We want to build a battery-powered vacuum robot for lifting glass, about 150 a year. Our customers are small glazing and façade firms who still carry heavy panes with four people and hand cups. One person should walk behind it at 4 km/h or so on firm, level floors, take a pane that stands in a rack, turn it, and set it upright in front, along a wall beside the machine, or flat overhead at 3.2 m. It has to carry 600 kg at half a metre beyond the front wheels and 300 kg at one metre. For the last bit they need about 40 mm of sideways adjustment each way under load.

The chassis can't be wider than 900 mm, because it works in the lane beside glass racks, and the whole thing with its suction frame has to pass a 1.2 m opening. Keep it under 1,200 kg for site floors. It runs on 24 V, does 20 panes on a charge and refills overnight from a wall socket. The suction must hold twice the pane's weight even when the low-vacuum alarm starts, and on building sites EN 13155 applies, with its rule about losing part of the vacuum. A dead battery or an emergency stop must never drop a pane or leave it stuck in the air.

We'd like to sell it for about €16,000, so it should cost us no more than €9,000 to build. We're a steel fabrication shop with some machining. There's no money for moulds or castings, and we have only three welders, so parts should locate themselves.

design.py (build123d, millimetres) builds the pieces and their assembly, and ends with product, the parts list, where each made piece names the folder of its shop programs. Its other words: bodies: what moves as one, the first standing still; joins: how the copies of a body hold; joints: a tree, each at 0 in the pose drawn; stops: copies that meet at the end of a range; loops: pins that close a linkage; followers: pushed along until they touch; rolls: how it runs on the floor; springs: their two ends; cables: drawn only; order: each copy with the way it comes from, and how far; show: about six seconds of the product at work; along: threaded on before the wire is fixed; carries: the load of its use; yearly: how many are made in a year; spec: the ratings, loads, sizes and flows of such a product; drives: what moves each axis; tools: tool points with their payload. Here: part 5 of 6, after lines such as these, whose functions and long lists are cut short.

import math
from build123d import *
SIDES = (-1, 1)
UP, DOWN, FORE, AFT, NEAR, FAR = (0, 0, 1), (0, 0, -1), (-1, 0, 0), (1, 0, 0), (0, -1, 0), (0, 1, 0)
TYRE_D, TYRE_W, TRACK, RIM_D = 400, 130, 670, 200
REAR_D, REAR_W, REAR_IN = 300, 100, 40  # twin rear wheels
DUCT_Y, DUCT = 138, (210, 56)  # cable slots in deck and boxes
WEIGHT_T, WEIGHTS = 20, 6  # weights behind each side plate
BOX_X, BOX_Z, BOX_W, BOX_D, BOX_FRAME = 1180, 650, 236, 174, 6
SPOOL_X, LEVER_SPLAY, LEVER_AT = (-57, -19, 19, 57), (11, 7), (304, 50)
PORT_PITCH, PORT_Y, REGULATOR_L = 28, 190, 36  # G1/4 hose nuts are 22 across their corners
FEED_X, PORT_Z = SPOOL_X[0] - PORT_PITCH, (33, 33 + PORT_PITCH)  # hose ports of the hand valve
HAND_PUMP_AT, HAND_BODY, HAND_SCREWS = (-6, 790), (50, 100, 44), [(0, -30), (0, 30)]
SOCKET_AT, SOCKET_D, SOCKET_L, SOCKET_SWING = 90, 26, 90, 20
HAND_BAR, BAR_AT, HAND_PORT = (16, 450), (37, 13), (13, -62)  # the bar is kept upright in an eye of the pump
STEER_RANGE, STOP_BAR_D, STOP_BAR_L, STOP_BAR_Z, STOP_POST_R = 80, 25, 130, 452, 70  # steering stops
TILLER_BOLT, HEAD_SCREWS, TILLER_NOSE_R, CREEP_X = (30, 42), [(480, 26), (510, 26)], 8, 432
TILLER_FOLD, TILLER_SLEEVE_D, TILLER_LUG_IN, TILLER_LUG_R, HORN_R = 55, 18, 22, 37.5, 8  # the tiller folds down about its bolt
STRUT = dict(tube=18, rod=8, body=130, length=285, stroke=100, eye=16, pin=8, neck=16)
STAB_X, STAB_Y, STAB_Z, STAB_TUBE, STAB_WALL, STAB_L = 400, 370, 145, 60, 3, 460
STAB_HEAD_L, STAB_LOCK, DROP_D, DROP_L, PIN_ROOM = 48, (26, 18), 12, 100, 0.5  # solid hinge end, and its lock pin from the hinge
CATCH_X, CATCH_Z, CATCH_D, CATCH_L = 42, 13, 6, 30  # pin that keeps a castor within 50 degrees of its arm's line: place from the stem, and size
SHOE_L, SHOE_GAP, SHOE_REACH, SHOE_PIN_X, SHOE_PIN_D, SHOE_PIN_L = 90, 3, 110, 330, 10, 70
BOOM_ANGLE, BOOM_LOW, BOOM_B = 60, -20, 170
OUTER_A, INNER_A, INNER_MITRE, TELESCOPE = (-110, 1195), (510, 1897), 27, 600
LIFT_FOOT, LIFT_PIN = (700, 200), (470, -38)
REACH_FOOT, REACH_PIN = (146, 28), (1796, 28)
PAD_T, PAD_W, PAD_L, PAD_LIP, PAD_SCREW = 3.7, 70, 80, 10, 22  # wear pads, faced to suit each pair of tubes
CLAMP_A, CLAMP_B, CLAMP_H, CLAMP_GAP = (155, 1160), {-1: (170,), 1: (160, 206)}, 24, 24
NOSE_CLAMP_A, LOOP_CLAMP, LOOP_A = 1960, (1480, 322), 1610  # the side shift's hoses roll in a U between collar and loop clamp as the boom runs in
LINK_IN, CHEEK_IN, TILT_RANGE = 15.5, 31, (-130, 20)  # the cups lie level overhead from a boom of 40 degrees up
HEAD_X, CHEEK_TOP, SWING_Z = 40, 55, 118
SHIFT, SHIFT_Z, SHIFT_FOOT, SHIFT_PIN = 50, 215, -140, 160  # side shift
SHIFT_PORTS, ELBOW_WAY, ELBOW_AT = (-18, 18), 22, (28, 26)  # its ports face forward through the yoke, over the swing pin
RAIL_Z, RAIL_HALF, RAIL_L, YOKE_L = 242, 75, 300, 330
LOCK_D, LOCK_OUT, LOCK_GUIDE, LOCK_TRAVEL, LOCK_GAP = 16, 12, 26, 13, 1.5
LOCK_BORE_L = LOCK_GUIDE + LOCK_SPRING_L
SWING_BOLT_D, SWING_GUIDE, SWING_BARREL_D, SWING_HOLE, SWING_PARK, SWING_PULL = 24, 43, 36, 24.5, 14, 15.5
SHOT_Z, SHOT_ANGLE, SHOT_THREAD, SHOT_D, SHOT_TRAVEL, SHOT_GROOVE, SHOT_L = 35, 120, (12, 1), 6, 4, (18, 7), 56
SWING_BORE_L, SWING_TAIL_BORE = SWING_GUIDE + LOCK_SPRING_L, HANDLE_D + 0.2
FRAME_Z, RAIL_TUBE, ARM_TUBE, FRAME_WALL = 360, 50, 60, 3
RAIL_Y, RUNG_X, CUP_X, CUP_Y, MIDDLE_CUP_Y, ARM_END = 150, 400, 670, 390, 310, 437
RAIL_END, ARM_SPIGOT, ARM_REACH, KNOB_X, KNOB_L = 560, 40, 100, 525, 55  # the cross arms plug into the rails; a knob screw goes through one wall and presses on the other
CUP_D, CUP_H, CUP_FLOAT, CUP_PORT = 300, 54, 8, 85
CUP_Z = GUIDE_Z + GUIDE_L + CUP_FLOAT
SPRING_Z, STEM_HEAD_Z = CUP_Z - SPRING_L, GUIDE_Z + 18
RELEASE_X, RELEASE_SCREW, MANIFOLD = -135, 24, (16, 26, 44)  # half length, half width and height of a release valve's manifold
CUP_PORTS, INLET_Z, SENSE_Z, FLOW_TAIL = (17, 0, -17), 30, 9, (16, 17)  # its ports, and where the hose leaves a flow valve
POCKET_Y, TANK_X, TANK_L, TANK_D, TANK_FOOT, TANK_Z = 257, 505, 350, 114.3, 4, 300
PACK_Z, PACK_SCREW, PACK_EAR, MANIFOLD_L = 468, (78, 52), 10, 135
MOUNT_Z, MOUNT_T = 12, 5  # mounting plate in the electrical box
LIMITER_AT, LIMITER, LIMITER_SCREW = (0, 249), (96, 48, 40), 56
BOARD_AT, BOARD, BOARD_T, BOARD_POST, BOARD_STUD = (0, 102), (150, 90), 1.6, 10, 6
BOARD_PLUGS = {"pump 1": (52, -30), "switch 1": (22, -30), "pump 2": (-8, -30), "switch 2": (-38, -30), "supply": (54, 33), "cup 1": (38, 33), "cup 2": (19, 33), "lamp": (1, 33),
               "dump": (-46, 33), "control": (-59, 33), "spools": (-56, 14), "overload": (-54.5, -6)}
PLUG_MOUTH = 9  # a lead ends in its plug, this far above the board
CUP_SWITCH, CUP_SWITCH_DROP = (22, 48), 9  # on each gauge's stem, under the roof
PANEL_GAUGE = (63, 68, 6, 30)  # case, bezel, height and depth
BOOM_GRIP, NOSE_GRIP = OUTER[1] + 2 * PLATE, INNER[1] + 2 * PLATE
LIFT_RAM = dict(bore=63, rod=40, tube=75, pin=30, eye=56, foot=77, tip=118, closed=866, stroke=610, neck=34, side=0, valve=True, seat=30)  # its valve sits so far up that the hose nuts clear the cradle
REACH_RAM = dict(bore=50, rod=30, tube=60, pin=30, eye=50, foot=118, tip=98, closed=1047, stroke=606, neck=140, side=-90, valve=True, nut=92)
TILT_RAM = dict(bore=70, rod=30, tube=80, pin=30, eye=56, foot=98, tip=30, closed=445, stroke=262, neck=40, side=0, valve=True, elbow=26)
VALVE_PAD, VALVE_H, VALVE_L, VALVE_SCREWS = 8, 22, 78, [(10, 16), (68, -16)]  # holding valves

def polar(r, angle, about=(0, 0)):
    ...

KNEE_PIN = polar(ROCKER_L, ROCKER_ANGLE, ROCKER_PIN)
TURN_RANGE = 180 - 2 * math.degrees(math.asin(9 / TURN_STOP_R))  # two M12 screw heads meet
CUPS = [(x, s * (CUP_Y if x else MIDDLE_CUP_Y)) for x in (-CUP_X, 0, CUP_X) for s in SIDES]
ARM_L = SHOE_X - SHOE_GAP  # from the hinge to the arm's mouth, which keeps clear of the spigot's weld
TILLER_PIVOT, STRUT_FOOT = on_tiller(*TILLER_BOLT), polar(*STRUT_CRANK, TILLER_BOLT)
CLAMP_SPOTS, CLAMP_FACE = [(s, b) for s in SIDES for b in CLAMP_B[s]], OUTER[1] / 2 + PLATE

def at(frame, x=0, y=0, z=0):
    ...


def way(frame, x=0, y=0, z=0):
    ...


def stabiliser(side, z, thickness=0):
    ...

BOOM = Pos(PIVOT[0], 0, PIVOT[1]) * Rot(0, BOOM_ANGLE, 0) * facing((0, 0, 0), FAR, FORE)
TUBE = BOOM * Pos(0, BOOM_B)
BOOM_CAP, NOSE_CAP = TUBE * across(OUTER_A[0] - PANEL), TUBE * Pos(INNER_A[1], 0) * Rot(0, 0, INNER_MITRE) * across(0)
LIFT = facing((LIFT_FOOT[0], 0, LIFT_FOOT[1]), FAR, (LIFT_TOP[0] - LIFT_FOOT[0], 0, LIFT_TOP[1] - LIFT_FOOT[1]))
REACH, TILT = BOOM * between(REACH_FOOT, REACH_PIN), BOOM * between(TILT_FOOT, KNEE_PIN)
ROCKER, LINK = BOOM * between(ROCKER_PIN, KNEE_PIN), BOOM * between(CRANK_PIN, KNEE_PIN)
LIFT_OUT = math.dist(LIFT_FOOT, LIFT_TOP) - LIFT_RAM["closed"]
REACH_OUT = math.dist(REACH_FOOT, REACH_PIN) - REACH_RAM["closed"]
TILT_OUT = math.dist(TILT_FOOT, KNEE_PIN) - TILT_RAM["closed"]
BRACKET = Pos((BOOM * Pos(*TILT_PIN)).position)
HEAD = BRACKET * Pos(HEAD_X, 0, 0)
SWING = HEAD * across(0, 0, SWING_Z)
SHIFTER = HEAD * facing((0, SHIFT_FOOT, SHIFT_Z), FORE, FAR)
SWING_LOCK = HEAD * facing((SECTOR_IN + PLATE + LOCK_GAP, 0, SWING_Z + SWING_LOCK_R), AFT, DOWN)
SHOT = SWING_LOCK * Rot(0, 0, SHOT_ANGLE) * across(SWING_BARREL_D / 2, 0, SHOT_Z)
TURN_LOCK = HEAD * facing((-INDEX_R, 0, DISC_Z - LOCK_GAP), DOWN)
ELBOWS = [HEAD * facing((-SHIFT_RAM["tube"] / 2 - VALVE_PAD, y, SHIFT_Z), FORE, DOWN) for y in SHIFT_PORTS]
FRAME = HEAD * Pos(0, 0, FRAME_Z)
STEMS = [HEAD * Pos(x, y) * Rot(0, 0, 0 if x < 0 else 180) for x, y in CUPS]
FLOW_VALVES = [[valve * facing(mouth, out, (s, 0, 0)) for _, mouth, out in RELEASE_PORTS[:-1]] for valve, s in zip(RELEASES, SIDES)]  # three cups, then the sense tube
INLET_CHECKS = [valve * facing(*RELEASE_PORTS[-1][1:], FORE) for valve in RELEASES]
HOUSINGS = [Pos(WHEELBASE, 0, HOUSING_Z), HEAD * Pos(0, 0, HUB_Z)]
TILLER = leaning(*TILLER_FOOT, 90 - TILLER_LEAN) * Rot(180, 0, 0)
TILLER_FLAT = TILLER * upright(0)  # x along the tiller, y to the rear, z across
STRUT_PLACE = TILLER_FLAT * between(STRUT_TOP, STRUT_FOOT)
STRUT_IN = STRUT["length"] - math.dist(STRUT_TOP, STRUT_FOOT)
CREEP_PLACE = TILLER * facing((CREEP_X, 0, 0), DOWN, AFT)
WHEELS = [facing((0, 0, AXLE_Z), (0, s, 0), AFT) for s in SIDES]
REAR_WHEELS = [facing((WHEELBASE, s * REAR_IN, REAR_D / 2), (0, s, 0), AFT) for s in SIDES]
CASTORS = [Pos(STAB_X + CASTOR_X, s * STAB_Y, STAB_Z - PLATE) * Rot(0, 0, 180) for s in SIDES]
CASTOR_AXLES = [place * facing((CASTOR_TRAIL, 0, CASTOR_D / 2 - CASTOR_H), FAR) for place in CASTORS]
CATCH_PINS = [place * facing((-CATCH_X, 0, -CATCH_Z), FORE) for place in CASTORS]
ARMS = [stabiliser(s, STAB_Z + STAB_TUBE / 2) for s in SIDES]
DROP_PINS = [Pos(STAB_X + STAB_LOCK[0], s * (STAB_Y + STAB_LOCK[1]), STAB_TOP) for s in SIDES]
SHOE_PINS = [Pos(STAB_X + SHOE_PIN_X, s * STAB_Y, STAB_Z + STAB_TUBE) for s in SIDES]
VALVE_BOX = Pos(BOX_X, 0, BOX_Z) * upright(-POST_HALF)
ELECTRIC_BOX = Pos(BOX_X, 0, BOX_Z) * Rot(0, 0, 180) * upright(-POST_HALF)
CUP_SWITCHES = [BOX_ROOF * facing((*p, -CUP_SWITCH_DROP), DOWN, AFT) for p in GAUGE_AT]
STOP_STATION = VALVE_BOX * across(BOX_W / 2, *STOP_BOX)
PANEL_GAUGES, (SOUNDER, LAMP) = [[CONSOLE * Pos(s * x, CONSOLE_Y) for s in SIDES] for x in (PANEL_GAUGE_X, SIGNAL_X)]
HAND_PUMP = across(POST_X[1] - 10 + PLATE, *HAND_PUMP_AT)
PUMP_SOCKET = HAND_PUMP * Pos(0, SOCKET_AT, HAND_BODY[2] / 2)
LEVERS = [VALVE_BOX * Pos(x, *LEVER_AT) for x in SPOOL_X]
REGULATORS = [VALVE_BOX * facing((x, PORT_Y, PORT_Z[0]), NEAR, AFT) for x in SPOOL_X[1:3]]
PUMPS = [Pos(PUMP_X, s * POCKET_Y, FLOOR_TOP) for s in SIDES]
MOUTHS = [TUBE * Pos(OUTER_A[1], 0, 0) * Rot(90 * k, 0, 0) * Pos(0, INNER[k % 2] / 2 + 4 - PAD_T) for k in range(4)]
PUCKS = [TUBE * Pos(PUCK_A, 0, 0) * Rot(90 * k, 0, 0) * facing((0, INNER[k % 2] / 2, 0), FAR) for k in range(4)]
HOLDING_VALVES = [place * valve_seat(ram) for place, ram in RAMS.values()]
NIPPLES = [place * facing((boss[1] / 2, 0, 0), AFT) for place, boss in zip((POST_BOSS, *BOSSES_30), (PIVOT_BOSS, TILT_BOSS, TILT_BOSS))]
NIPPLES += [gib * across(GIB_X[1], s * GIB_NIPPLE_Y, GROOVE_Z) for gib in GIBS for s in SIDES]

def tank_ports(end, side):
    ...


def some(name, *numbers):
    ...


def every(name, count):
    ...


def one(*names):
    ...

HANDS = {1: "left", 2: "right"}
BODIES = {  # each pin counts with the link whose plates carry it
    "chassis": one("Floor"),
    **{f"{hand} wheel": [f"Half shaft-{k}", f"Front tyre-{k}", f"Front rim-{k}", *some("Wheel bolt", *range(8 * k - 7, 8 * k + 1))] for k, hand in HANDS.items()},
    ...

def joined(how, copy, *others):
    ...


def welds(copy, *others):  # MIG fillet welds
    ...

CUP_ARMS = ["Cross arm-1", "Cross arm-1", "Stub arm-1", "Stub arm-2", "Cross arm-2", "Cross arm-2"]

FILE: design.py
JOINS = [
    *[join for k in HANDS for join in [
        *welds(f"Frame plate-{k}", *one("Floor", "Front plate", "Kick plate", "Tail plate", "Bulkhead", "Deck", "Post foot", "Head plate"), *every("Cradle rib", 2), f"Axle seat-{k}", f"Step panel-{k}", f"Pocket end-{k}"),
        *welds(f"Frame plate-{k}", *some("Weight carrier", 2 * k - 1, 2 * k)),
        *welds(f"Sill-{k}", "Floor-1", f"Side panel-{k}", *some("Stabiliser lug", 2 * k - 1, 2 * k)),
        *welds(f"Stabiliser rib-{k}", "Floor-1", f"Frame plate-{k}", f"Sill-{k}"),
        *welds(f"Side panel-{k}", f"Step panel-{k}", f"Pocket end-{k}"),
        *[[f"{panel} panel-{k}", f"{name}-{n}", how] for name, how in (("Hood nut", "press"), ("Hood buffer", "glue")) for n, panel in enumerate(("Nose", "Side", "Side"), 3 * k - 2)],
        *welds("Bulkhead-1", f"Pack nut-{k}"),
        *welds(f"Nose panel-{k}", "Front plate-1", f"Step panel-{k}"),
        *welds(f"Cradle lug-{k}", "Floor-1", *every("Cradle rib", 2)),
        *welds(f"Post plate-{k}", *one("Post foot", "Deck", "Pivot boss"), *every("Post web", 2)),
        *welds(f"Stop bar-{k}", *one("Deck", "Head plate")),
        *welds("Hood top-1", f"Hood skirt-{k}", f"Nose skirt-{k}", f"Recess wall-{k}"),
        *welds(f"Hood step-{k}", f"Hood skirt-{k}", f"Nose skirt-{k}"),
        *welds(f"Recess wall-{k}", *one("Recess floor", "Recess end")),
        *welds(f"Steering cheek-{k}", *one("Steering hub", "Steering top")),
        *welds(f"Tiller side-{k}", *one("Tiller front", "Tiller back"), f"Tiller boss-{3 - k}"),
        *welds(f"Tiller lug-{k}", "Steering top-1", f"Lug boss-{k}"),
        *welds(f"Stabiliser arm-{k}", f"Stabiliser head-{k}"),
        *welds(f"Castor shoe-{k}", f"Shoe plate-{k}", f"Castor pad-{k}", f"Tube cap-{k}"),
        *welds(f"Castor pad-{k}", f"Catch lug-{k}"),
        *welds(f"Shoe plate-{k}", f"Shoe spigot-{k}"),
        *welds(f"Tank tube-{k}", *some("Tank end", 2 * k - 1, 2 * k)),
        *[[f"Tank foot-{n}", f"Tank end-{n}", "weld"] for n in (2 * k - 1, 2 * k)],
        *welds("Outer boom-1", f"Pivot lug-{k}", f"Lift lug-{k}"),
        *welds(f"Collar strap-{k}", *one("Collar ring", "Mouth ring")),
        *welds("Tilt boss-2", f"Rocker-{k}"),
        *welds(f"Tilt cheek-{k}", *one("Tilt boss", "Tilt top")),
        *welds(f"Swing sector-{k}", *one("Swing boss", "Tilt top")),
        *welds("Shift rail-1", f"Yoke plate-{k}"),
        *welds("Carriage-1", f"Carriage fork-{k}"),
        *welds(f"Frame rail-{k}", *one("Centre plate", "Hub brace"), *every("Frame rung", 2), *some("Rail nut", k, k + 2), f"Stub arm-{k}", f"Valve pad-{k}"),
        *welds(f"Stub arm-{k}", *one("Centre plate", "Hub brace")),
        *welds(f"Cross arm-{k}", *some("Arm spigot", 2 * k - 1, 2 * k)),
        *welds("Link spacer-1", f"Tilt link-{k}"),
        *joined("press", f"Tilt boss-{k}", *some("Small bush", 2 * k - 1, 2 * k)),
        *joined("press", f"Tilt link-{k}", *some("Link bush", 2 * k - 1, 2 * k)),
    ]],
    *welds("Floor-1", "Battery tray-1"),
    *welds("Post web-2", "Pump pad-1"),
    *joined("rests", "Pump bar-1", "Deck-1"),
    *[join for plate in one("Deck", "Head plate") for join in welds(plate, *one("Head tube", "Tail plate"))],
    *welds("Inner boom-1", *one("Nose cap", "Left nose plate", "Right nose plate")),
    *welds("Steering column-1", "Rear axle-1", "Stop bar-3"),
    *[[plate, f"Pin stop-{k}", "weld"] for k, plate in enumerate(one("Pivot lug", "Lift lug", "Pivot lug", "Tilt cheek", "Rocker", "Cradle lug", "Yoke plate"), 1)],
    *welds("Left nose plate-1", *every("Nose pin stop", 4)),
    *welds("Outer boom-1", "Boom cap-1", *every("Clamp pad", 3)),
    *welds("Yoke plate-2", "Swing barrel-1"),
    *welds("Carriage-1", "Lock barrel-1"),
    *welds("Valve box shell-1", *one("Box bottom", "Valve box top", "Valve box frame")),
    *welds("Electric box shell-1", "Box bottom-2", *one("Electric box top", "Electric box frame"), *every("Plate spacer", 4)),
    *[join for collar in one("Collar ring", "Mouth ring") for join in welds(collar, *one("Outer boom", "Left collar side", "Right collar side"))],
    *welds("Frame hub-1", *one("Centre plate", "Hub brace", "Index disc")),
    *[join for k, arm in enumerate(CUP_ARMS) for join in welds(arm, f"Stem guide-{k + 1}", f"Tube cap-{k + 3}")],
    *joined("press", "Pivot boss-1", *every("Large bush", 2)),
    *joined("press", "Swing boss-1", *every("Swing bush", 2)),
    *joined("press", "Swing bolt-1", "Cam pin-1"),
    *joined("press", "Head tube-1", *every("Bearing cup", 2)),
    *joined("press", "Frame hub-1", *some("Bearing cup", 3, 4)),
    *[[pin, clip, "snap"] for pin, clip in zip(
        [*one("Boom pin", "Swing pin"), *every("Lug pin", 2), *every("Nose pin", 4), *every("Link pin", 2), "Foot pin-1", *every("Hinge pin", 3), "Fork pin-1"],
        [*every("Large circlip", 2), *every("Circlip", 9), *every("Small circlip", 4)])],
]


def joint(name, kind, on, moves, place, axis, span=None, **more):
    return {"name": name, "type": kind, "on": on, "moves": moves, "at": at(place), "axis": list(axis), **({"range": list(span)} if span else {}), **more}


ALONG, ABOVE, BELOW, BACK = way(BOOM, 1), way(BOOM, 0, 1), way(BOOM, 0, -1), way(BOOM, -1)
JOINTS = [
    *[item for (k, hand), s in zip(HANDS.items(), SIDES) for item in [
        joint(f"{hand} drive", "hinge", "chassis", f"{hand} wheel", WHEELS[k - 1] * Pos(0, 0, TRACK / 2), NEAR),
        joint(f"{hand} stabiliser", "hinge", "chassis", f"{hand} stabiliser", stabiliser(s, STAB_Z), (0, 0, s), (0, 90), after={f"{hand} drop pin": DROP_L + 5}, holds_by=[f"Drop pin-{k}", f"Stabiliser head-{k}"]),
        joint(f"{hand} drop pin", "slide", "chassis", f"{hand} drop pin", DROP_PINS[k - 1], UP, (0, DROP_L + 5), comes_out=True),
        joint(f"{hand} shoe", "slide", f"{hand} stabiliser", f"{hand} shoe", ARMS[k - 1] * Pos(ARM_L, 0), AFT, (0, SHOE_REACH + 5), comes_out=True, after={f"{hand} shoe pin": SHOE_PIN_L + 5},
              holds_by=[f"Shoe pin-{k}", f"Shoe spigot-{k}"]),
        joint(f"{hand} shoe pin", "slide", f"{hand} stabiliser", f"{hand} shoe pin", SHOE_PINS[k - 1], UP, (0, SHOE_PIN_L + 5), comes_out=True),
        joint(f"{hand} castor pin", "slide", f"{hand} shoe", f"{hand} castor pin", CATCH_PINS[k - 1], AFT, (0, CATCH_L + 5), comes_out=True, holds_by=[f"Castor pin-{k}", f"Catch lug-{k}"]),
        joint(f"{hand} castor swivel", "hinge", f"{hand} shoe", f"{hand} castor fork", CASTORS[k - 1], UP, after={f"{hand} castor pin": CATCH_L + 5}),
        joint(f"{hand} castor roll", "hinge", f"{hand} castor fork", f"{hand} castor wheel", CASTOR_AXLES[k - 1], NEAR),
    ]],
    joint("steering", "hinge", "chassis", "steering", HOUSINGS[0], UP, (-STEER_RANGE, STEER_RANGE), holds_by="hand"),
    joint("tiller", "hinge", "steering", "tiller", TILLER_FLAT * Pos(*TILLER_BOLT), FAR, (0, TILLER_FOLD), holds_by=one("Strut tube", "Strut rod")),  # 24 N m of spring against 18 of weight, folded down
    joint("strut foot", "hinge", "tiller", "strut tube", STRUT_PLACE, FAR),
    joint("strut ram", "slide", "strut tube", "strut rod", STRUT_PLACE, way(STRUT_PLACE, 1), (STRUT_IN - STRUT["stroke"], STRUT_IN)),
    *[joint(f"{hand} rear wheel", "hinge", "steering", f"{hand} rear wheel", REAR_WHEELS[k - 1] * Pos(0, 0, REAR_W / 2), NEAR) for k, hand in HANDS.items()],
    *[joint(f"lever {k + 1}", "hinge", "chassis", f"lever {k + 1}", lever, AFT, (-12, 12), holds_by=["Hand valve-1", BODIES[f"lever {k + 1}"][0]]) for k, lever in enumerate(LEVERS)],
    joint("stop button", "slide", "chassis", "stop button", STOP_STATION, FORE, (0, 5), holds_by=one("Stop case", "Stop button")),
    joint("hand pump", "hinge", "chassis", "pump socket", PUMP_SOCKET, AFT, (-SOCKET_SWING, SOCKET_SWING), holds_by=one("Hand pump", "Pump socket")),
    # the hydraulic axes end at their cylinders' stroke ends, up to 2 degrees or 3 mm past these ranges
    joint("lift", "hinge", "chassis", "boom", BOOM, FAR, (BOOM_LOW - BOOM_ANGLE, 0)),
    joint("lift foot", "hinge", "chassis", "lift barrel", LIFT, FAR),
    joint("lift ram", "slide", "lift barrel", "lift rod", LIFT, way(LIFT, 1), (-LIFT_OUT, LIFT_RAM["stroke"] - LIFT_OUT)),
    joint("telescope", "slide", "boom", "inner boom", TUBE * Pos(OUTER_A[1], 0), ALONG, (-TELESCOPE, 0)),
    joint("telescope foot", "hinge", "boom", "telescope barrel", REACH, FAR),
    joint("telescope ram", "slide", "telescope barrel", "telescope rod", REACH, ALONG, (-REACH_OUT, REACH_RAM["stroke"] - REACH_OUT)),
    joint("tilt", "hinge", "inner boom", "bracket", BRACKET, FAR, TILT_RANGE),
    joint("rocker", "hinge", "inner boom", "rocker", ROCKER, FAR),
    joint("link", "hinge", "bracket", "link", LINK, FAR),
    joint("tilt foot", "hinge", "inner boom", "tilt barrel", TILT, FAR),
    joint("tilt ram", "slide", "tilt barrel", "tilt rod", TILT, way(TILT, 1), (-TILT_OUT, TILT_RAM["stroke"] - TILT_OUT)),
    joint("swing", "hinge", "bracket", "yoke", SWING, AFT, (-90, 90), after={"shot bolt": SHOT_TRAVEL, "swing lock.turn": 180}, holds_by=["Swing bolt-1", "Swing sector-2"]),
    joint("swing lock", "turn-slide", "yoke", "swing lock", SWING_LOCK, AFT, range={"slide": [0, SWING_PULL], "turn": [-180, 180]}, after={"shot bolt": SHOT_TRAVEL}),
    joint("shot bolt", "slide", "yoke", "shot bolt", SHOT, way(SHOT, z=1), (0, SHOT_TRAVEL), holds_by=one("Shot bolt case", "Shot bolt")),
    joint("side shift", "slide", "yoke", "carriage", HEAD * Pos(0, 0, RAIL_Z), FAR, (-SHIFT, SHIFT)),
    joint("shift foot", "hinge", "yoke", "shift barrel", SHIFTER, AFT),
    joint("shift ram", "slide", "shift barrel", "shift rod", SHIFTER, FAR, (-SHIFT, SHIFT)),
    joint("turn lock", "slide", "carriage", "turn lock", TURN_LOCK, DOWN, (0, LOCK_TRAVEL)),  # the bolt can also turn in its barrel
    joint("rotation", "hinge", "carriage", "frame", HOUSINGS[1], UP, (-TURN_RANGE, TURN_RANGE), after={"turn lock": LOCK_TRAVEL}, holds_by=one("Lock bolt", "Index disc")),
    *[joint(f"cup {k + 1}", "slide", "frame", f"cup {k + 1}", stem * Pos(0, 0, FRAME_Z), UP, (-CUP_FLOAT, 0)) for k, stem in enumerate(STEMS)],
]
LOOPS = [{"between": pair_, "at": at(BOOM, *pin), "axis": list(FAR)} for pair_, pin in ((["lift rod", "boom"], LIFT_PIN), (["telescope rod", "inner boom"], REACH_PIN), (["link", "rocker"], KNEE_PIN), (["tilt rod", "rocker"], KNEE_PIN))]
LOOPS += [{"between": ["shift rod", "carriage"], "at": at(HEAD, 0, SHIFT_PIN, SHIFT_Z), "axis": list(AFT)}]
LOOPS += [{"between": ["strut rod", "steering"], "at": at(TILLER_FLAT, *STRUT_FOOT), "axis": list(FAR)}]
FOLLOWERS = [{"joint": "swing lock.slide", "between": one("Cam pin", "Swing barrel"), "toward": -1}]
STOPS = [{"joint": name, "at": value, "between": meet} for name, value, meet in [
    ("steering", -STEER_RANGE, ["Stop bar-3", "Stop bar-1"]), ("steering", STEER_RANGE, ["Stop bar-3", "Stop bar-2"]),
    *[("swing", s * 90, one("Yoke plate", "Tilt top")) for s in SIDES],
    *[("rotation", s * TURN_RANGE, every("Turn stop", 2)) for s in SIDES],
    ("tiller", 0, one("Tiller back", "Tiller lug")), ("tiller", TILLER_FOLD, one("Tiller front", "Tiller lug")),
    ("turn lock", 0, one("Lock knob", "Lock barrel")), ("turn lock", LOCK_TRAVEL, one("Lock bolt", "Lock barrel")),
    *[(f"{hand} stabiliser", value, [f"Stabiliser head-{k}", f"Sill-{k}"]) for k, hand in HANDS.items() for value in (0, 90)],
    *[(f"cup {k}", value, [f"{name}-{k}", f"Stem guide-{k}"]) for k in range(1, 7) for value, name in ((-CUP_FLOAT, "Cup plate"), (0, "Cup stem"))],
]]
SPRINGS = [{"copy": f"Cup spring-{k + 1}", "from": ["frame", at(stem, z=SPRING_Z)], "to": [f"cup {k + 1}", at(stem, z=CUP_Z)]} for k, stem in enumerate(STEMS)]
SPRINGS += [{"copy": "Swing spring-1", "from": ["yoke", at(SWING_LOCK, z=SWING_BORE_L)], "to": ["swing lock", at(SWING_LOCK, z=SWING_GUIDE)]},
            {"copy": "Lock spring-1", "from": ["carriage", at(TURN_LOCK, z=LOCK_BORE_L)], "to": ["turn lock", at(TURN_LOCK, z=LOCK_GUIDE)]}]


def put(source, travel, *names):
    return {"put": list(names), "from": list(source), "travel": travel}


def brought(name, *moves):
    return {"put": [name] if isinstance(name, str) else name, "path": [list(move) for move in moves]}


def group(name, first, *steps):
    return {"group": name, "steps": [{"put": [first] if isinstance(first, str) else first}, *steps]}


def both(travel, name, each=1, start=1):
    """The left copies from the left, then the right ones from the right."""
    return [put(side, travel, *some(name, *range(start + k * each, start + (k + 1) * each))) for k, side in enumerate((NEAR, FAR))]


def pinning(pin, clip, source=NEAR, travel=170, shim=None):
    return [put(source, travel, pin), *[put([-v for v in source], 20, ring_) for ring_ in (shim, clip) if ring_]]


def valving(k):
    return [put(way(HOLDING_VALVES[k - 1], 0, 1), 40, *names) for names in ([f"Holding valve-{k}"], some("Holding screw", 2 * k - 1, 2 * k))]


def nipple(k):
    return put(way(NIPPLES[k - 1], z=1), 40, f"Grease nipple-{k}")


def cylinder(title, k):
    return group(f"{title} cylinder", one(f"{title} barrel", f"{title} rod"), *valving(k))


TILLER_UP, TILLER_REAR = way(TILLER, 1), way(TILLER, z=1)
ORDER = [
    {"put": ["Floor-1"]},
    put(UP, 30, "Battery tray-1"), put(UP, 500, *every("Frame plate", 2)),
    group("cradle", "Cradle rib-1", put(AFT, 40, *every("Cradle lug", 2)), put(AFT, 40, "Cradle rib-2"), put(NEAR, 20, "Pin stop-6")),  # welded and reamed on the bench
    put(UP, 500, "@cradle"), put(UP, 500, "Kick plate-1"),
    group("post", "Post plate-1", put(FAR, 100, *every("Post web", 2)), put(AFT, 30, "Pump pad-1"), put(FAR, 100, "Post plate-2"), put(NEAR, 130, "Pivot boss-1"), put(DOWN, 320, "Deck-1"), put(DOWN, 50, "Post foot-1"),
          put(UP, 130, "Head tube-1"), put(DOWN, 30, "Head plate-1"), put(DOWN, 200, *every("Stop bar", 2))),
    put(UP, 350, "@post"), *both(30, "Weight carrier", 2), put(UP, 600, "Bulkhead-1"), put(AFT, 40, *every("Pack nut", 2)),
    put(AFT, 50, "Tail plate-1"), put(FORE, 50, "Front plate-1"),
    *both(100, "Axle seat"), *both(150, "Step panel"), *both(150, "Pocket end"), *both(150, "Stabiliser rib"), *both(100, "Nose panel"), *both(50, "Side panel"), *both(50, "Sill"),
    *both(100, "Stabiliser lug", 2), put(FAR, 30, *some("Hood nut", 1, 2, 3)), put(NEAR, 30, *some("Hood nut", 4, 5, 6)),
    *both(40, "Position switch"), put(FAR, 40, "Switch nut-2"), put(NEAR, 40, "Switch nut-3"),
    *both(60, "Large bush"), nipple(1), put(FORE, 30, *every("Bulkhead grommet", 2)), put(UP, 30, *every("Deck grommet", 2)),
    put(DOWN, 260, "Transaxle-1", *every("Half shaft", 2)), put(UP, 250, *every("Axle bolt", 4)),
    *[step for k, side in zip(HANDS, (NEAR, FAR)) for step in (put(side, 160, f"Front tyre-{k}", f"Front rim-{k}"), put(side, 50, *some("Wheel bolt", *range(8 * k - 7, 8 * k + 1))))],
    put(DOWN, 400, "Bearing cup-1", "Bearing cone-1"), put(UP, 50, "Bearing cup-2", "Bearing cone-2"),
    group("column", "Steering column-1", put(NEAR, 200, "Rear axle-1"), put(FAR, 140, "Stop bar-3"), put(UP, 210, "Overload switch-1"), put(UP, 180, "Bearing shield-1"),
          *[put(side, 120, f"Rear tyre-{k}", f"Rear wheel centre-{k}") for k, side in zip(HANDS, (NEAR, FAR))], *both(30, "Wheel cap"), *both(60, "Cap screw")),
    put(DOWN, 560, "@column"), put(UP, 70, "Bearing shield-2"), put(UP, 70, "Lock nut-1"), put(AFT, 30, "Key-1"),
    group("steering arm", "Steering hub-1", *both(40, "Steering cheek"), put(UP, 40, "Steering top-1"), put(UP, 40, *every("Tiller lug", 2)), put(AFT, 60, *every("Lug boss", 2))),
    put(UP, 60, "@steering arm"), put(UP, 120, "Hub washer-1"), put(UP, 120, "Hub bolt-1"), put(UP, 80, "Tiller switch-1"), put(UP, 80, "Switch nut-1"),
    put(TILLER_REAR, 80, *one("Strut tube", "Strut rod")), put(NEAR, 80, "Strut pin-1"), put(NEAR, 80, "Tiller sleeve-1"),
    group("tiller", "Tiller front-1", put(FAR, 30, "Tiller side-1"), put(NEAR, 30, "Tiller side-2"), put(TILLER_REAR, 60, *every("Tiller boss", 2)), put(TILLER_REAR, 60, "Tiller back-1"),
          put(way(CREEP_PLACE, z=1), 40, "Creep button-1"), brought("Panel nut-6", way(TILLER, z=22), way(TILLER, 130)),
          put(TILLER_UP, 90, *one("Tiller head", "Belly button"), *every("Tiller grip", 2), *every("Throttle wing", 2)), put(FAR, 40, *some("Tiller screw", 1, 2)), put(NEAR, 40, *some("Tiller screw", 3, 4))),
    put(TILLER_UP, 320, "@tiller"), put(NEAR, 100, "Strut screw-1"), put(FAR, 30, "Strut nut-1"), put(NEAR, 100, "Tiller bolt-1"), put(FAR, 30, "Tiller nut-1"),
    *[step for k, side in zip(HANDS, (NEAR, FAR)) for step in (
        group(f"stabiliser {k}", f"Stabiliser head-{k}", put(AFT, 30, f"Stabiliser arm-{k}")),
        put(side, 100, f"@stabiliser {k}"), *pinning(f"Hinge pin-{k}", f"Small circlip-{k}", UP, 110), put(UP, 110, f"Drop pin-{k}"),
        group(f"shoe {k}", f"Castor shoe-{k}", put(FORE, 30, f"Shoe plate-{k}"), put(FORE, 30, f"Shoe spigot-{k}"), put(DOWN, 30, f"Castor pad-{k}"), put(DOWN, 30, f"Catch lug-{k}"), put(AFT, 30, f"Tube cap-{k}"), put(DOWN, 40, f"Castor head-{k}", f"Castor fork-{k}", f"Castor wheel-{k}"),
              put(AFT, 40, f"Castor pin-{k}")),
        put(AFT, SHOE_REACH + 10, f"@shoe {k}"), put(UP, 80, f"Shoe pin-{k}"))],
    put(UP, 650, "Charger-1"),
    *[step for k in HANDS for step in (
        group(f"tank {k}", f"Tank tube-{k}", put(FORE, 30, f"Tank end-{2 * k - 1}"), put(AFT, 30, f"Tank end-{2 * k}"), put(DOWN, 30, *some("Tank foot", 2 * k - 1, 2 * k)),
              put(FORE, 30, f"Line filter-{k}", f"Tank plug-{k}"), put(AFT, 30, f"Check valve-{k}", f"Vacuum switch-{k}")),
        put(UP, 600, f"@tank {k}"))],
    put(UP, 600, *every("Vacuum pump", 2)), put(UP, 600, *every("Tank screw", 4), *every("Floor screw", 6)),
    group("power pack", "Power pack-1", put(FORE, 40, "Dump valve-1")),
    put(UP, 540, "@power pack"), put(FORE, 200, *every("Pack screw", 2)), put(AFT, 60, "Mains inlet-1"), put(FORE, 60, "Panel nut-5"), put(FORE, 60, "Earth tag-1"), put(FORE, 60, "Earth screw-1"),
    put(UP, 600, *every("Battery", 2)), put(UP, 600, *every("Battery rod", 2)), put(UP, 400, "Battery clamp-1"), put(UP, 400, *every("Battery nut", 2)), put(DOWN, 40, *some("Battery nut", 3, 4)),
    put(UP, 400, "Battery fuse-1"), put(UP, 400, "Terminal bolt-1"),
    *[step for k in range(WEIGHTS) for step in both(160, "Counterweight", start=2 * k + 1)],
    *both(30, "Side plate"), *both(30, "Weight washer", 2), *both(60, "Weight bolt", 2),
    put(AFT, 40, *one("Hand pump", "Pump socket", "Pump bar")), put(AFT, 70, *every("Pump screw", 2)),
    group("valve box", "Valve box shell-1", put(DOWN, 30, "Box bottom-1"), put(UP, 30, "Valve box top-1"), put(NEAR, 30, "Valve box frame-1"), put(DOWN, 20, "Box grommet-1"), put(AFT, 20, "Hose grommet-1"),
          put(AFT, 30, *one("Stop case", "Stop button")), put(AFT, 130, *every("Stop screw", 2)), put(FORE, 30, *every("Stop nut", 2))),
    put(NEAR, 300, "@valve box"), put(NEAR, 300, *every("Box screw", 2)),
    brought(["Hand valve-1", *every("Outer lever", 2), *every("Inner lever", 2)], (0, 0, -130), (0, -300, 0)), put(NEAR, 300, *every("Valve screw", 2)),
    brought(every("Flow regulator", 2), (0, 0, -12), (0, -300, 0)),
    put(UP, 50, *one("Alarm lamp", "Alarm sounder")), *[brought(f"Panel nut-{k}", (0, 0, -37), (inward, 0, 0), (0, -200, 0)) for k, inward in ((4, 40), (7, -40))],
    put(FORE, 50, "Swing button-1"), brought("Panel nut-8", (50, 0, 0), (0, -200, 0)), put(UP, 50, *every("Panel gauge", 2)), brought(every("Gauge ring", 2), (0, 0, -32), (0, -200, 0)),
    group("electric box", "Electric box shell-1", put(FAR, 200, *every("Plate spacer", 4)), put(DOWN, 30, "Box bottom-2"), put(UP, 30, "Electric box top-1"), put(FAR, 30, "Electric box frame-1"), put(DOWN, 20, "Box grommet-2")),
    put(FAR, 300, "@electric box"), put(FAR, 300, *some("Box screw", 3, 4, 5, 6)),
    group("electrics", "Mounting plate-1", put(FAR, 30, *one("Traction controller", "Contactor", "Fuse block", "Load limiter")), put(FAR, 90, *every("Unit screw", 8), *every("Board standoff", 4)),
          put(FAR, 80, "Vacuum board-1"), put(FAR, 80, *every("Board screw", 4))),
    put(FAR, 300, "@electrics"), put(FAR, 300, *every("Plate screw", 4)),
    put(UP, 60, "Inclinometer-3"), put(UP, 60, *some("Inclinometer screw", 5, 6)),
    put(AFT, 50, *every("Key switch", 2), *one("Battery meter", "Cable gland")), put(UP, 50, *every("Vacuum gauge", 2)),
    brought([*every("Panel nut", 3), "Meter ring-1"], (-70, 0, 0), (0, 200, 0)), brought(every("Gauge nut", 2), (0, 0, -24), (0, 200, 0)),
    brought(every("Cup switch", 2), (0, 0, -14), (0, 200, 0)),
    put(NEAR, 120, "Valve box cover-1"), put(FAR, 120, "Electric box cover-1"), *both(120, "Cover screw", 4),
    cylinder("Lift", 1), put(UP, 600, "@Lift cylinder"), brought("Foot pin-1", (0, -116, 0), (0, 0, 600)), brought("Circlip-9", (0, 30, 0), (0, 0, 600)),
    group("inner boom", "Inner boom-1", put(way(NOSE_CAP, z=1), 30, "Nose cap-1"), put(NEAR, 40, "Left nose plate-1"), put(FAR, 40, "Right nose plate-1"), put(NEAR, 20, *every("Nose pin stop", 4)),
          put(way(NOSE_CAP, z=1), 30, "Cap grommet-2"), *[put(way(puck, z=1), 30, f"Tail pad-{k + 1}") for k, puck in enumerate(PUCKS)]),
    cylinder("Telescope", 2), cylinder("Tilt", 3),

    group("boom", "Outer boom-1", *both(40, "Pivot lug"), *both(40, "Lift lug"), put(NEAR, 20, *every("Pin stop", 3)), put(BACK, 30, "Boom cap-1"), put(NEAR, 30, "Clamp pad-1"), put(FAR, 30, *some("Clamp pad", 2, 3)),
          put(ALONG, 90, "Collar ring-1"), put(ALONG, 30, "Mouth ring-1"),
          put(BELOW, 40, "Collar strap-1"), put(ABOVE, 40, "Collar strap-2"), put(NEAR, 40, "Left collar side-1"), put(FAR, 40, "Right collar side-1"), *both(20, "Collar plug"),
          put(BACK, 20, "Cap grommet-1"), put(FAR, 30, "Inclinometer-1"), put(FAR, 40, *every("Inclinometer screw", 2)),
          put(ALONG, 720, "@inner boom"), *[brought(f"Mouth pad-{k + 1}", way(pad, PAD_L + 10), way(pad, 0, 250)) for k, pad in enumerate(MOUTHS)], put(ALONG, 40, *every("Pad screw", 8)),
          put(BELOW, 200, "@Telescope cylinder"), *pinning("Lug pin-2", "Circlip-2", shim="Shim-2"), *pinning("Nose pin-1", "Circlip-3", shim="Shim-3"),
          *[put(side, 50, *some(name, *numbers)) for name in ("Hose clamp", "Clamp screw") for side, numbers in ((NEAR, (1, 4)), (FAR, (2, 3, 5, 6, 7, 8, 9)))]),
    put(UP, 300, "@boom"), *pinning("Boom pin-1", "Large circlip-1", shim="Large shim-1"), *pinning("Lug pin-1", "Circlip-1", shim="Shim-1"),
    group("rocker", "Tilt boss-2", *both(50, "Rocker"), put(NEAR, 20, "Pin stop-5"), *both(50, "Small bush", start=3), nipple(3)),
    group("link", "Link spacer-1", *both(30, "Tilt link"), *both(30, "Link bush", 2)),
    group("linkage", "Tilt boss-1", *both(50, "Tilt cheek"), put(NEAR, 20, "Pin stop-4"), put(UP, 30, "Tilt top-1"), put(UP, 30, *every("Swing sector", 2)), put(AFT, 160, "Swing boss-1"),
          *both(50, "Small bush"), put(FORE, 120, "Swing bush-1"), put(AFT, 120, "Swing bush-2"), nipple(2),
          put(FORE, 50, "Inclinometer-2"), put(DOWN, 120, *some("Inclinometer screw", 3, 4)), put(FORE, 40, "Position switch-3"), put(FORE, 20, "Switch nut-4"),
          put(AFT, 120, "@link"), *pinning("Link pin-1", "Circlip-7"), put(BACK, 100, "@Tilt cylinder"), put(BELOW, 300, "@rocker"), *pinning("Link pin-2", "Circlip-8")),
    put(ABOVE, 400, "@linkage"), *[step for k in (2, 3, 4) for step in pinning(f"Nose pin-{k}", f"Circlip-{k + 2}", shim=f"Shim-{k + 2}")],
    group("yoke", "Shift rail-1", put(DOWN, 30, *every("Yoke plate", 2)), put(AFT, 60, "Swing barrel-1"), put(FORE, 20, "Pin stop-7")),
    put(UP, 140, "@yoke"), *pinning("Swing pin-1", "Large circlip-2", FORE), put(FORE, 220, "Swing spring-1"), put(FORE, 220, "Swing bolt-1"),
    put(DOWN, 20, "Cam pin-1"), put(DOWN, 14, "Lock lever-1"), put(way(SHOT, z=1), 20, *one("Shot bolt case", "Shot bolt")),
    group("carriage", "Carriage-1", put(DOWN, 30, *every("Carriage fork", 2)), put(UP, 70, "Lock barrel-1"), put(UP, 30, "Spindle-1"), put(DOWN, 90, *every("Spindle screw", 6)), put(DOWN, 60, *every("Gib", 2)),
          put(DOWN, 70, *every("Gib screw", 8)), *map(nipple, (4, 5, 6, 7)), put(DOWN, 80, *one("Shift barrel", "Shift rod")), *pinning("Fork pin-1", "Small circlip-4", AFT),
          put(UP, 100, "Lock spring-1"), put(UP, 100, "Lock bolt-1"), put(DOWN, 40, "Lock knob-1"), put(UP, 160, "Turn stop-1", "Bearing shield-3")),
    put(FAR, 380, "@carriage"), *pinning("Hinge pin-3", "Small circlip-3", AFT), brought(every("Port elbow", 2), (-24, 0, 0), (0, 0, -45), (-200, 0, 0)),
    *[group(f"cross arm {k}", f"Cross arm-{k}", put(inward, 30, *some("Arm spigot", 2 * k - 1, 2 * k)), put(UP, 50, *some("Stem guide", 4 * k - 3, 4 * k - 2)), *both(30, "Tube cap", start=4 * k - 1))
      for k, inward in zip(HANDS, (AFT, FORE))],
    group("frame", "Frame rail-1", put(FAR, 50, *every("Frame rung", 2)), put(FAR, 50, "Frame rail-2"), put(DOWN, 20, *every("Rail nut", 4)), *both(30, "Valve pad"),
          put(DOWN, 50, "Centre plate-1"), put(UP, 130, "Frame hub-1"), put(UP, 50, "Hub brace-1"), *both(50, "Stub arm"), put(DOWN, 50, "Index disc-1"), put(UP, 50, *some("Stem guide", 3, 4)),
          *both(30, "Tube cap", start=5), put(DOWN, 30, "Turn stop-2"), put(FORE, ARM_REACH + 10, "@cross arm 1"), put(AFT, ARM_REACH + 10, "@cross arm 2"), put(DOWN, 70, *every("Arm knob", 4)),
          put(DOWN, 50, "Bearing cup-3", "Bearing cone-3"), put(UP, 50, "Bearing cup-4", "Bearing cone-4"), *both(80, "Release valve"), *both(80, "Release screw", 2),
          put(NEAR, 40, *some("Flow valve", 1, 2, 3)), put(FAR, 40, *some("Flow valve", 5, 6, 7)), put(DOWN, 40, *some("Flow valve", 4, 8)), put(DOWN, 40, *some("Check valve", 3, 4)),
          put(DOWN, 160, *every("Cup stem", 6)), put(UP, 70, *every("Cup spring", 6)),
          *[put(UP, 50, f"Cup plate-{k}", f"Cup seal-{k}") for k in range(1, 7)]),
    put(UP, 150, "@frame"), put(UP, 90, "Bearing shield-4"), put(UP, 90, "Lock nut-2"),
    group("hood", "Hood top-1", *both(100, "Nose skirt"), *both(30, "Hood skirt"), put(FORE, 60, *every("Hood step", 2)), put(DOWN, 150, *every("Recess wall", 2)),
          put(DOWN, 150, "Recess floor-1"), put(AFT, 60, "Recess end-1")),
    *both(20, "Hood buffer", 3), brought("@hood", (0, 0, 160), (-1200, 0, 0)), *both(100, "Hood washer", 3), *both(100, "Hood screw", 3),
]

WORLD, HOSE_D, AIR_D = Location(), 12, 8  # compact hydraulic hose DN6 that bends to R50, and vacuum hose
SENSE_D, NUT_D, NUT_L, SLEEVE_D = 4, 19, 20, 38
RUBBER, RED, NAVY = "black rubber", "#b8302c plastic", "#26306e plastic"


def cable(d, finish, *legs):
    """Each leg is a body, a frame and corners, which are rounded; between two legs the cable hangs free."""
    through = []
    for body, frame, corners in legs:
        spots = [Vector(at(frame, *corner)) for corner in corners]
        runs = [q - p for p, q in zip(spots, spots[1:])]
        wish = [0, *[5.5 * d * math.tan(math.radians(u.get_angle(v)) / 2) for u, v in zip(runs, runs[1:])], 0]
        share = [min(1, run.length / (wish[k] + wish[k + 1] + 1e-6)) for k, run in enumerate(runs)]
        cut = [0, *[wish[k] * min(share[k - 1], share[k]) for k in range(1, len(runs))], 0]
        for k, run in enumerate(runs):
            heading = run.normalized()
            straight = [spots[k] + heading * cut[k], spots[k + 1] - heading * cut[k + 1]]
            if (straight[1] - straight[0]).length < d / 2:
                straight = [straight[0] if k == 0 else straight[1]]
            through += [[body, [round(v, 1) for v in spot], [round(v, 3) for v in heading]] for spot in straight]
    return {"d": d, "finish": finish, "through": through}


def fixed(*corners):
    return ("chassis", WORLD, corners)


def spot_on(frame, *corners):
    return [at(frame, *corner) for corner in corners]


def coil(x, y, z, pitch, quarters, r=42):
    return [(*polar(r, 90 * k, (x, y)), z + pitch * k / 4) for k in range(quarters + 1)]


def lane(row, column):
    """Through the bulkhead's right window, then up through the deck into the electrical box."""
    x, y, z = 1092 + 16 * row, DUCT_Y + 16 * (column - 1), 514 - 15 * row
    return [(900, y, z), (x, y, z), (x, y, BOX_Z + 20)]


def from_pocket(start, row, side):
    (x, y, z), crossing = lane(row, 1 + side)[0], 834
    aft = [] if start[0] > crossing else [(crossing, start[1], z)]
    return [start, (*start[:2], z), *aft, (crossing, y, z), *lane(row, 1 + side)[1:]]


def under_deck(k, start_x, start_y=DUCT_Y):
    """Down from the electrical box, round the back of the post, and up into the valve box."""
    x, y, z = 1236 + 6 * k, -DUCT_Y - 12, 492 + 8 * k
    return [(start_x, start_y, BOX_Z + 40), (start_x, start_y, z), (1340, start_y, z), (1340, y, z), (x, y, z), (x, y, BOX_Z + 130)]


def in_box(*corners):
    return spot_on(ELECTRIC_BOX, *corners)


def onto(x, y, top, lift=50):
    """Down on to a stud or plug in the electrical box."""
    return in_box((x, y, top + lift), (x, y, top))


def onto_board(plug, lift):
    x, y = BOARD_PLUGS[plug]
    return onto(BOARD_AT[0] + x, BOARD_AT[1] + y, MOUNT_Z + MOUNT_T + BOARD_POST + BOARD_T + PLUG_MOUTH, lift - PLUG_MOUTH)


def onto_limiter(way_in, lift):
    """Down on to one of the limiter's nine plugs."""
    return onto(LIMITER_AT[0] + 10 * (way_in - 4), LIMITER_AT[1] - 12, MOUNT_Z + MOUNT_T + LIMITER[2], lift)


def oil_port(x, k):
    return at(VALVE_BOX, x, PORT_Y, PORT_Z[k])


def valve_to_rear(spool, k, z, x):
    port = at(REGULATORS[spool - 1], z=REGULATOR_L) if spool < 3 and k == 0 else oil_port(SPOOL_X[spool], k)
    return [port, (*port[:2], z), (x, port[1], z)]


def clamp_run(a, b, side):
    """From a, straight through both clamps."""
    return [(along, b, side * (CLAMP_FACE + CLAMP_H / 2 + 4)) for along in (a, CLAMP_A[1] + 90)]


def nose_run(b):
    return [(NOSE_CLAMP_A + s * 32, b, NOSE_GRIP / 2 + CLAMP_H / 2 + 4) for s in SIDES]


def far_loop(b, y):
    return ("boom", BOOM, [(-20, 24, y), (100 - b, b - 70, y), *clamp_run(150 - b, b, 1)])


def hose_nut(hose):
    """On the far end of a hose."""
    body, end, heading = hose["through"][-1]
    return cable(NUT_D, "zinc steel", (body, WORLD, [Vector(end) - Vector(heading) * NUT_L, end]))


def hydraulic_hoses():
    hoses, clamp_z = [], NOSE_GRIP / 2 + CLAMP_H / 2 + 4
    for (k, y), s in zip(enumerate((-DUCT_Y + 8, -DUCT_Y - 14)), SIDES):
        def down(x, z):
            port = oil_port(x, k)
            return [port, (*port[:2], 790), (port[0], y, 700), (port[0], y, z)]

        side, layer, manifold_z, port_x = s * CLAMP_GAP / 2, -86 - 14 * k, PACK_Z - s * PORT_PITCH / 2, (VALVE_L + s * PORT_PITCH) / 2
        b, low, high, nose = BOOM_B + side, CLAMP_B[1][0] + side, LOOP_CLAMP[1] - side, CLAMP_B[1][1] - side
        lift_port, reach_port, tilt_x = (port_x, VALVE_H / 2, -25), (VALVE_L / 2, VALVE_H, -s * PORT_PITCH / 2), VALVE_L - port_x
        reach_turn, tilt_turn = [(8, 34, layer), (14, 100 - 8 * k, layer - 6)], [(-22, 26, layer), (-50 - 36 * k, 66 + 40 * k, layer)]
        lift = cable(HOSE_D, RUBBER, fixed(*down(SPOOL_X[0], 350 + 30 * k), (990, y, 350 + 30 * k)),
                     ("lift barrel", HOLDING_VALVES[0], [(lift_port[0] + 16, 80, y), (*lift_port[:2], y), lift_port]))
        reach = cable(HOSE_D, RUBBER, fixed(*valve_to_rear(3, k, 785, 1352), (1352, layer, 930), (1268, layer, 1110), (1228, layer, 1186)),
                      ("boom", BOOM, [*reach_turn, (150, 96 - 26 * k, -112), *[at(BOOM.inverse() * HOLDING_VALVES[1], reach_port[0], VALVE_H + out, reach_port[2]) for out in (56, 0)]]))
        tilt = cable(HOSE_D, RUBBER, fixed(*valve_to_rear(2, k, 760, 1367), (1367, layer, 935), (1282, layer, 1116), (1246, layer, 1180)),
                     ("boom", BOOM, [*tilt_turn, *clamp_run(-6 - 44 * k, b, -1)]),
                     ("inner boom", BOOM, [(1540, 132 + 14 * k, layer + 6), (1676, 170, layer + 6), (1680, 310, layer + 6)]),
                     ("tilt barrel", HOLDING_VALVES[2], [(140, VALVE_H / 2, layer + 6), (tilt_x, VALVE_H / 2, layer + 6), (tilt_x, VALVE_H / 2, -25)]))
        shift = cable(HOSE_D, RUBBER, fixed(*valve_to_rear(1, k, 735 - 14 * k, 1352 + 15 * k), (1352 + 15 * k, 86, 735 - 14 * k), (1352 + 15 * k, 86, 1060), (1236 + 16 * k, 88, 1150), (1226 + 16 * k, 88, 1196)),
                      far_loop(low, 88 + 14 * k),
                      ("inner boom", BOOM, [(LOOP_A - 80 - side, low, clamp_z + 6), (LOOP_A - side, low, clamp_z + 6), (LOOP_A - side, high, clamp_z),  # the rolling U
                                            (LOOP_CLAMP[0] - 85, high, clamp_z), (LOOP_CLAMP[0] - 85, high, clamp_z + 110), (LOOP_A, high, clamp_z + 110), (NOSE_CLAMP_A - 70, nose, clamp_z),
                                            (NOSE_CLAMP_A + 55 - side, nose, clamp_z), (2080 - 7 * s, 110, clamp_z + 2), (2080 - 7 * s, 30, clamp_z + 2)]),  # round the nose, clear of the swung yoke
                      ("bracket", BRACKET, [(-112, SHIFT_PORTS[k], 50), (-112, SHIFT_PORTS[k], SWING_Z - 14), (-66, SHIFT_PORTS[k], SWING_Z - 14)]),
                      ("shift barrel", ELBOWS[k], [(ELBOW_AT[1] + out, 0, ELBOW_AT[0]) for out in (36, 0)]))
        pump_port, pump_z = at(HAND_PUMP, -s * HAND_PORT[0], HAND_PORT[1], HAND_BODY[2] / 2), PACK_Z - 58 + 20 * k
        hand = cable(HOSE_D, RUBBER, fixed(pump_port, (*pump_port[:2], 618 + 16 * k), (pump_port[0], -92, 618 + 16 * k), (1200 - 20 * k, -122, 618 + 16 * k), (1200 - 20 * k, -122, 540), (1200 - 20 * k, -116, pump_z),
                                           (1005, -116, pump_z), (965, -160, pump_z), (915, -160, pump_z + 25 * k), (915, -98 + 6 * k, pump_z + 25 * k)))  # hand pump: suction from the tank, pressure to the manifold
        unions = [[(a + along, b, -CLAMP_FACE - CLAMP_H / 2 - 4) for along in (0, 48)] for a in (CLAMP_A[0] - 90, CLAMP_A[1] + 40)]
        unions += [[p, Vector(p) + (Vector(q) - Vector(p)).normalized() * NUT_L] for p, q in (reach_turn, tilt_turn)]
        hoses += [cable(HOSE_D, RUBBER, fixed(*down(FEED_X, manifold_z), (965, y, manifold_z), (965, -92, manifold_z))),  # pressure and return
                  hand, lift, reach, tilt, shift, *map(hose_nut, (lift, reach, tilt, shift)), *[cable(NUT_D - 3, "zinc steel", ("boom", BOOM, union)) for union in unions]]
    return [*hoses, cable(SLEEVE_D, RUBBER, fixed((1360, -93, 830), (1360, -93, 932), (1275, -93, 1113), (1244, -93, 1170)))]  # one burst sleeve round the four hoses beside the operator


def vacuum_hoses():
    hoses, port_z = [], CUP_Z + 2 - FRAME_Z
    for k, s in enumerate(SIDES):
        b, colour = CLAMP_B[1][1] + s * CLAMP_GAP / 2, (RED, RUBBER)[k]
        front_slack = ([(-560, -270, -60), (-580, -340, -60)], [(-505, 350, -30), (-510, CUP_Y, -120), (-585, CUP_Y, -120)])[k]  # the black hoses hang in a loop under their end cups
        rear_slack = ([(578, -270, -60), (580, -340, -60)], [(590, 240, -50), (712, 350, -50), (712, CUP_Y, -135), (605, CUP_Y, -135)])[k]
        *tails, sense = [at(FRAME.inverse() * valve, FLOW_TAIL[0], 0, FLOW_TAIL[1]) for valve in FLOW_VALVES[k]]
        y, inlet = tails[0][1], at(FRAME.inverse() * INLET_CHECKS[k], 0, 25, 34)
        outlet, check = at(PUMPS[k], -31, 0, 124), at(tank_ports(1, -1)[k], 0, 25, 34)
        supply = from_pocket(at(tank_ports(-1, -1)[k], 0, 27, 42), 4, s)[:-1]

        def to_cup(x, cup_y, *corners):
            port = (x - math.copysign(CUP_PORT, x), cup_y)
            return cable(AIR_D, colour, ("frame", FRAME, corners), (f"cup {CUPS.index((x, cup_y)) + 1}", FRAME, [(*port, -12), (*port, port_z)]))

        def to_frame(d, start, twin, end):
            """Up the post and along the boom; twin is the sense tube's distance from its hose."""
            nose = CLAMP_B[1][0] + s * CLAMP_GAP / 2 + 2 - twin
            return cable(d, (RED, NAVY)[k], fixed(*start, (1348 - twin, supply[-1][1] - 18, 618 + twin), (1348 - twin, 102 + 14 * k, 1060), (1236 - twin, 104 + 14 * k, 1150), (1226 - twin, 104 + 14 * k, 1196)),
                         far_loop(b + 2 - twin, 116 + 12 * k),
                         ("inner boom", BOOM, [*[(a, v, w) for v, w, a in coil(96, 112, 1496 - 36 * k + twin, 72, 15)], (1830 + 10 * k, nose, 78), *nose_run(nose)[1:], (2030 + 16 * k - twin, nose - 40, 80), (2030 + 16 * k - twin, 30, 80)]),
                         ("bracket", BRACKET, coil(-112, 105, -30 + 17 * k + twin, 34, 27 + 2 * k)),
                         ("frame", FRAME, [(RELEASE_X - 30 - twin, -90, -110)] * (s < 0) + end))

        hoses += [
            cable(AIR_D, colour, fixed(outlet, (*outlet[:2], TANK_Z + 110), (*check[:2], TANK_Z + 110), check)),
            to_frame(AIR_D, [*supply[:-1], (1246, *supply[-1][1:]), (1246, supply[-1][1], 618)], 0, [(inlet[0], inlet[1] - s * 30, inlet[2]), inlet]),
            to_frame(SENSE_D, [*spot_on(CUP_SWITCHES[k], (0, 0, CUP_SWITCH[1]), (0, 0, CUP_SWITCH[1] + 24)), *in_box((30 * s, 290, 156), (-30, 110, 156)), (1238, supply[-1][1], 690), (1238, supply[-1][1], 624)], 6,
                     [(sense[0] - 30, s * 150, -66), (sense[0] - 30, *sense[1:]), sense]),  # from the cups' side of the release valve
            cable(SENSE_D, (RED, NAVY)[k], fixed((1238, supply[-1][1], 650), *under_deck(k, 1238, supply[-1][1])[1:], *spot_on(PANEL_GAUGES[k], (0, 0, -PANEL_GAUGE[3] - 60), (0, 0, -PANEL_GAUGE[3])))),  # teed off it
            to_cup(-CUP_X, s * CUP_Y, tails[0], (-300, *tails[0][1:]), (-480, y, -30), *front_slack),
            to_cup(CUP_X, s * CUP_Y, tails[1], (-275, *tails[1][1:]), (-275, y, -72), (-275, s * 100, -72), (-250, s * 100, 0), (300, s * 100, 0), (400, s * 100, -50), (575, s * 105, -50), *rear_slack),
            to_cup(0, -s * MIDDLE_CUP_Y, tails[2], (-212 + 8 * s, *tails[2][1:]), (-212 + 8 * s, y, -90), (-212 + 8 * s, -s * 280, -62), (-140, -s * 305, -62)),
        ]
    return hoses
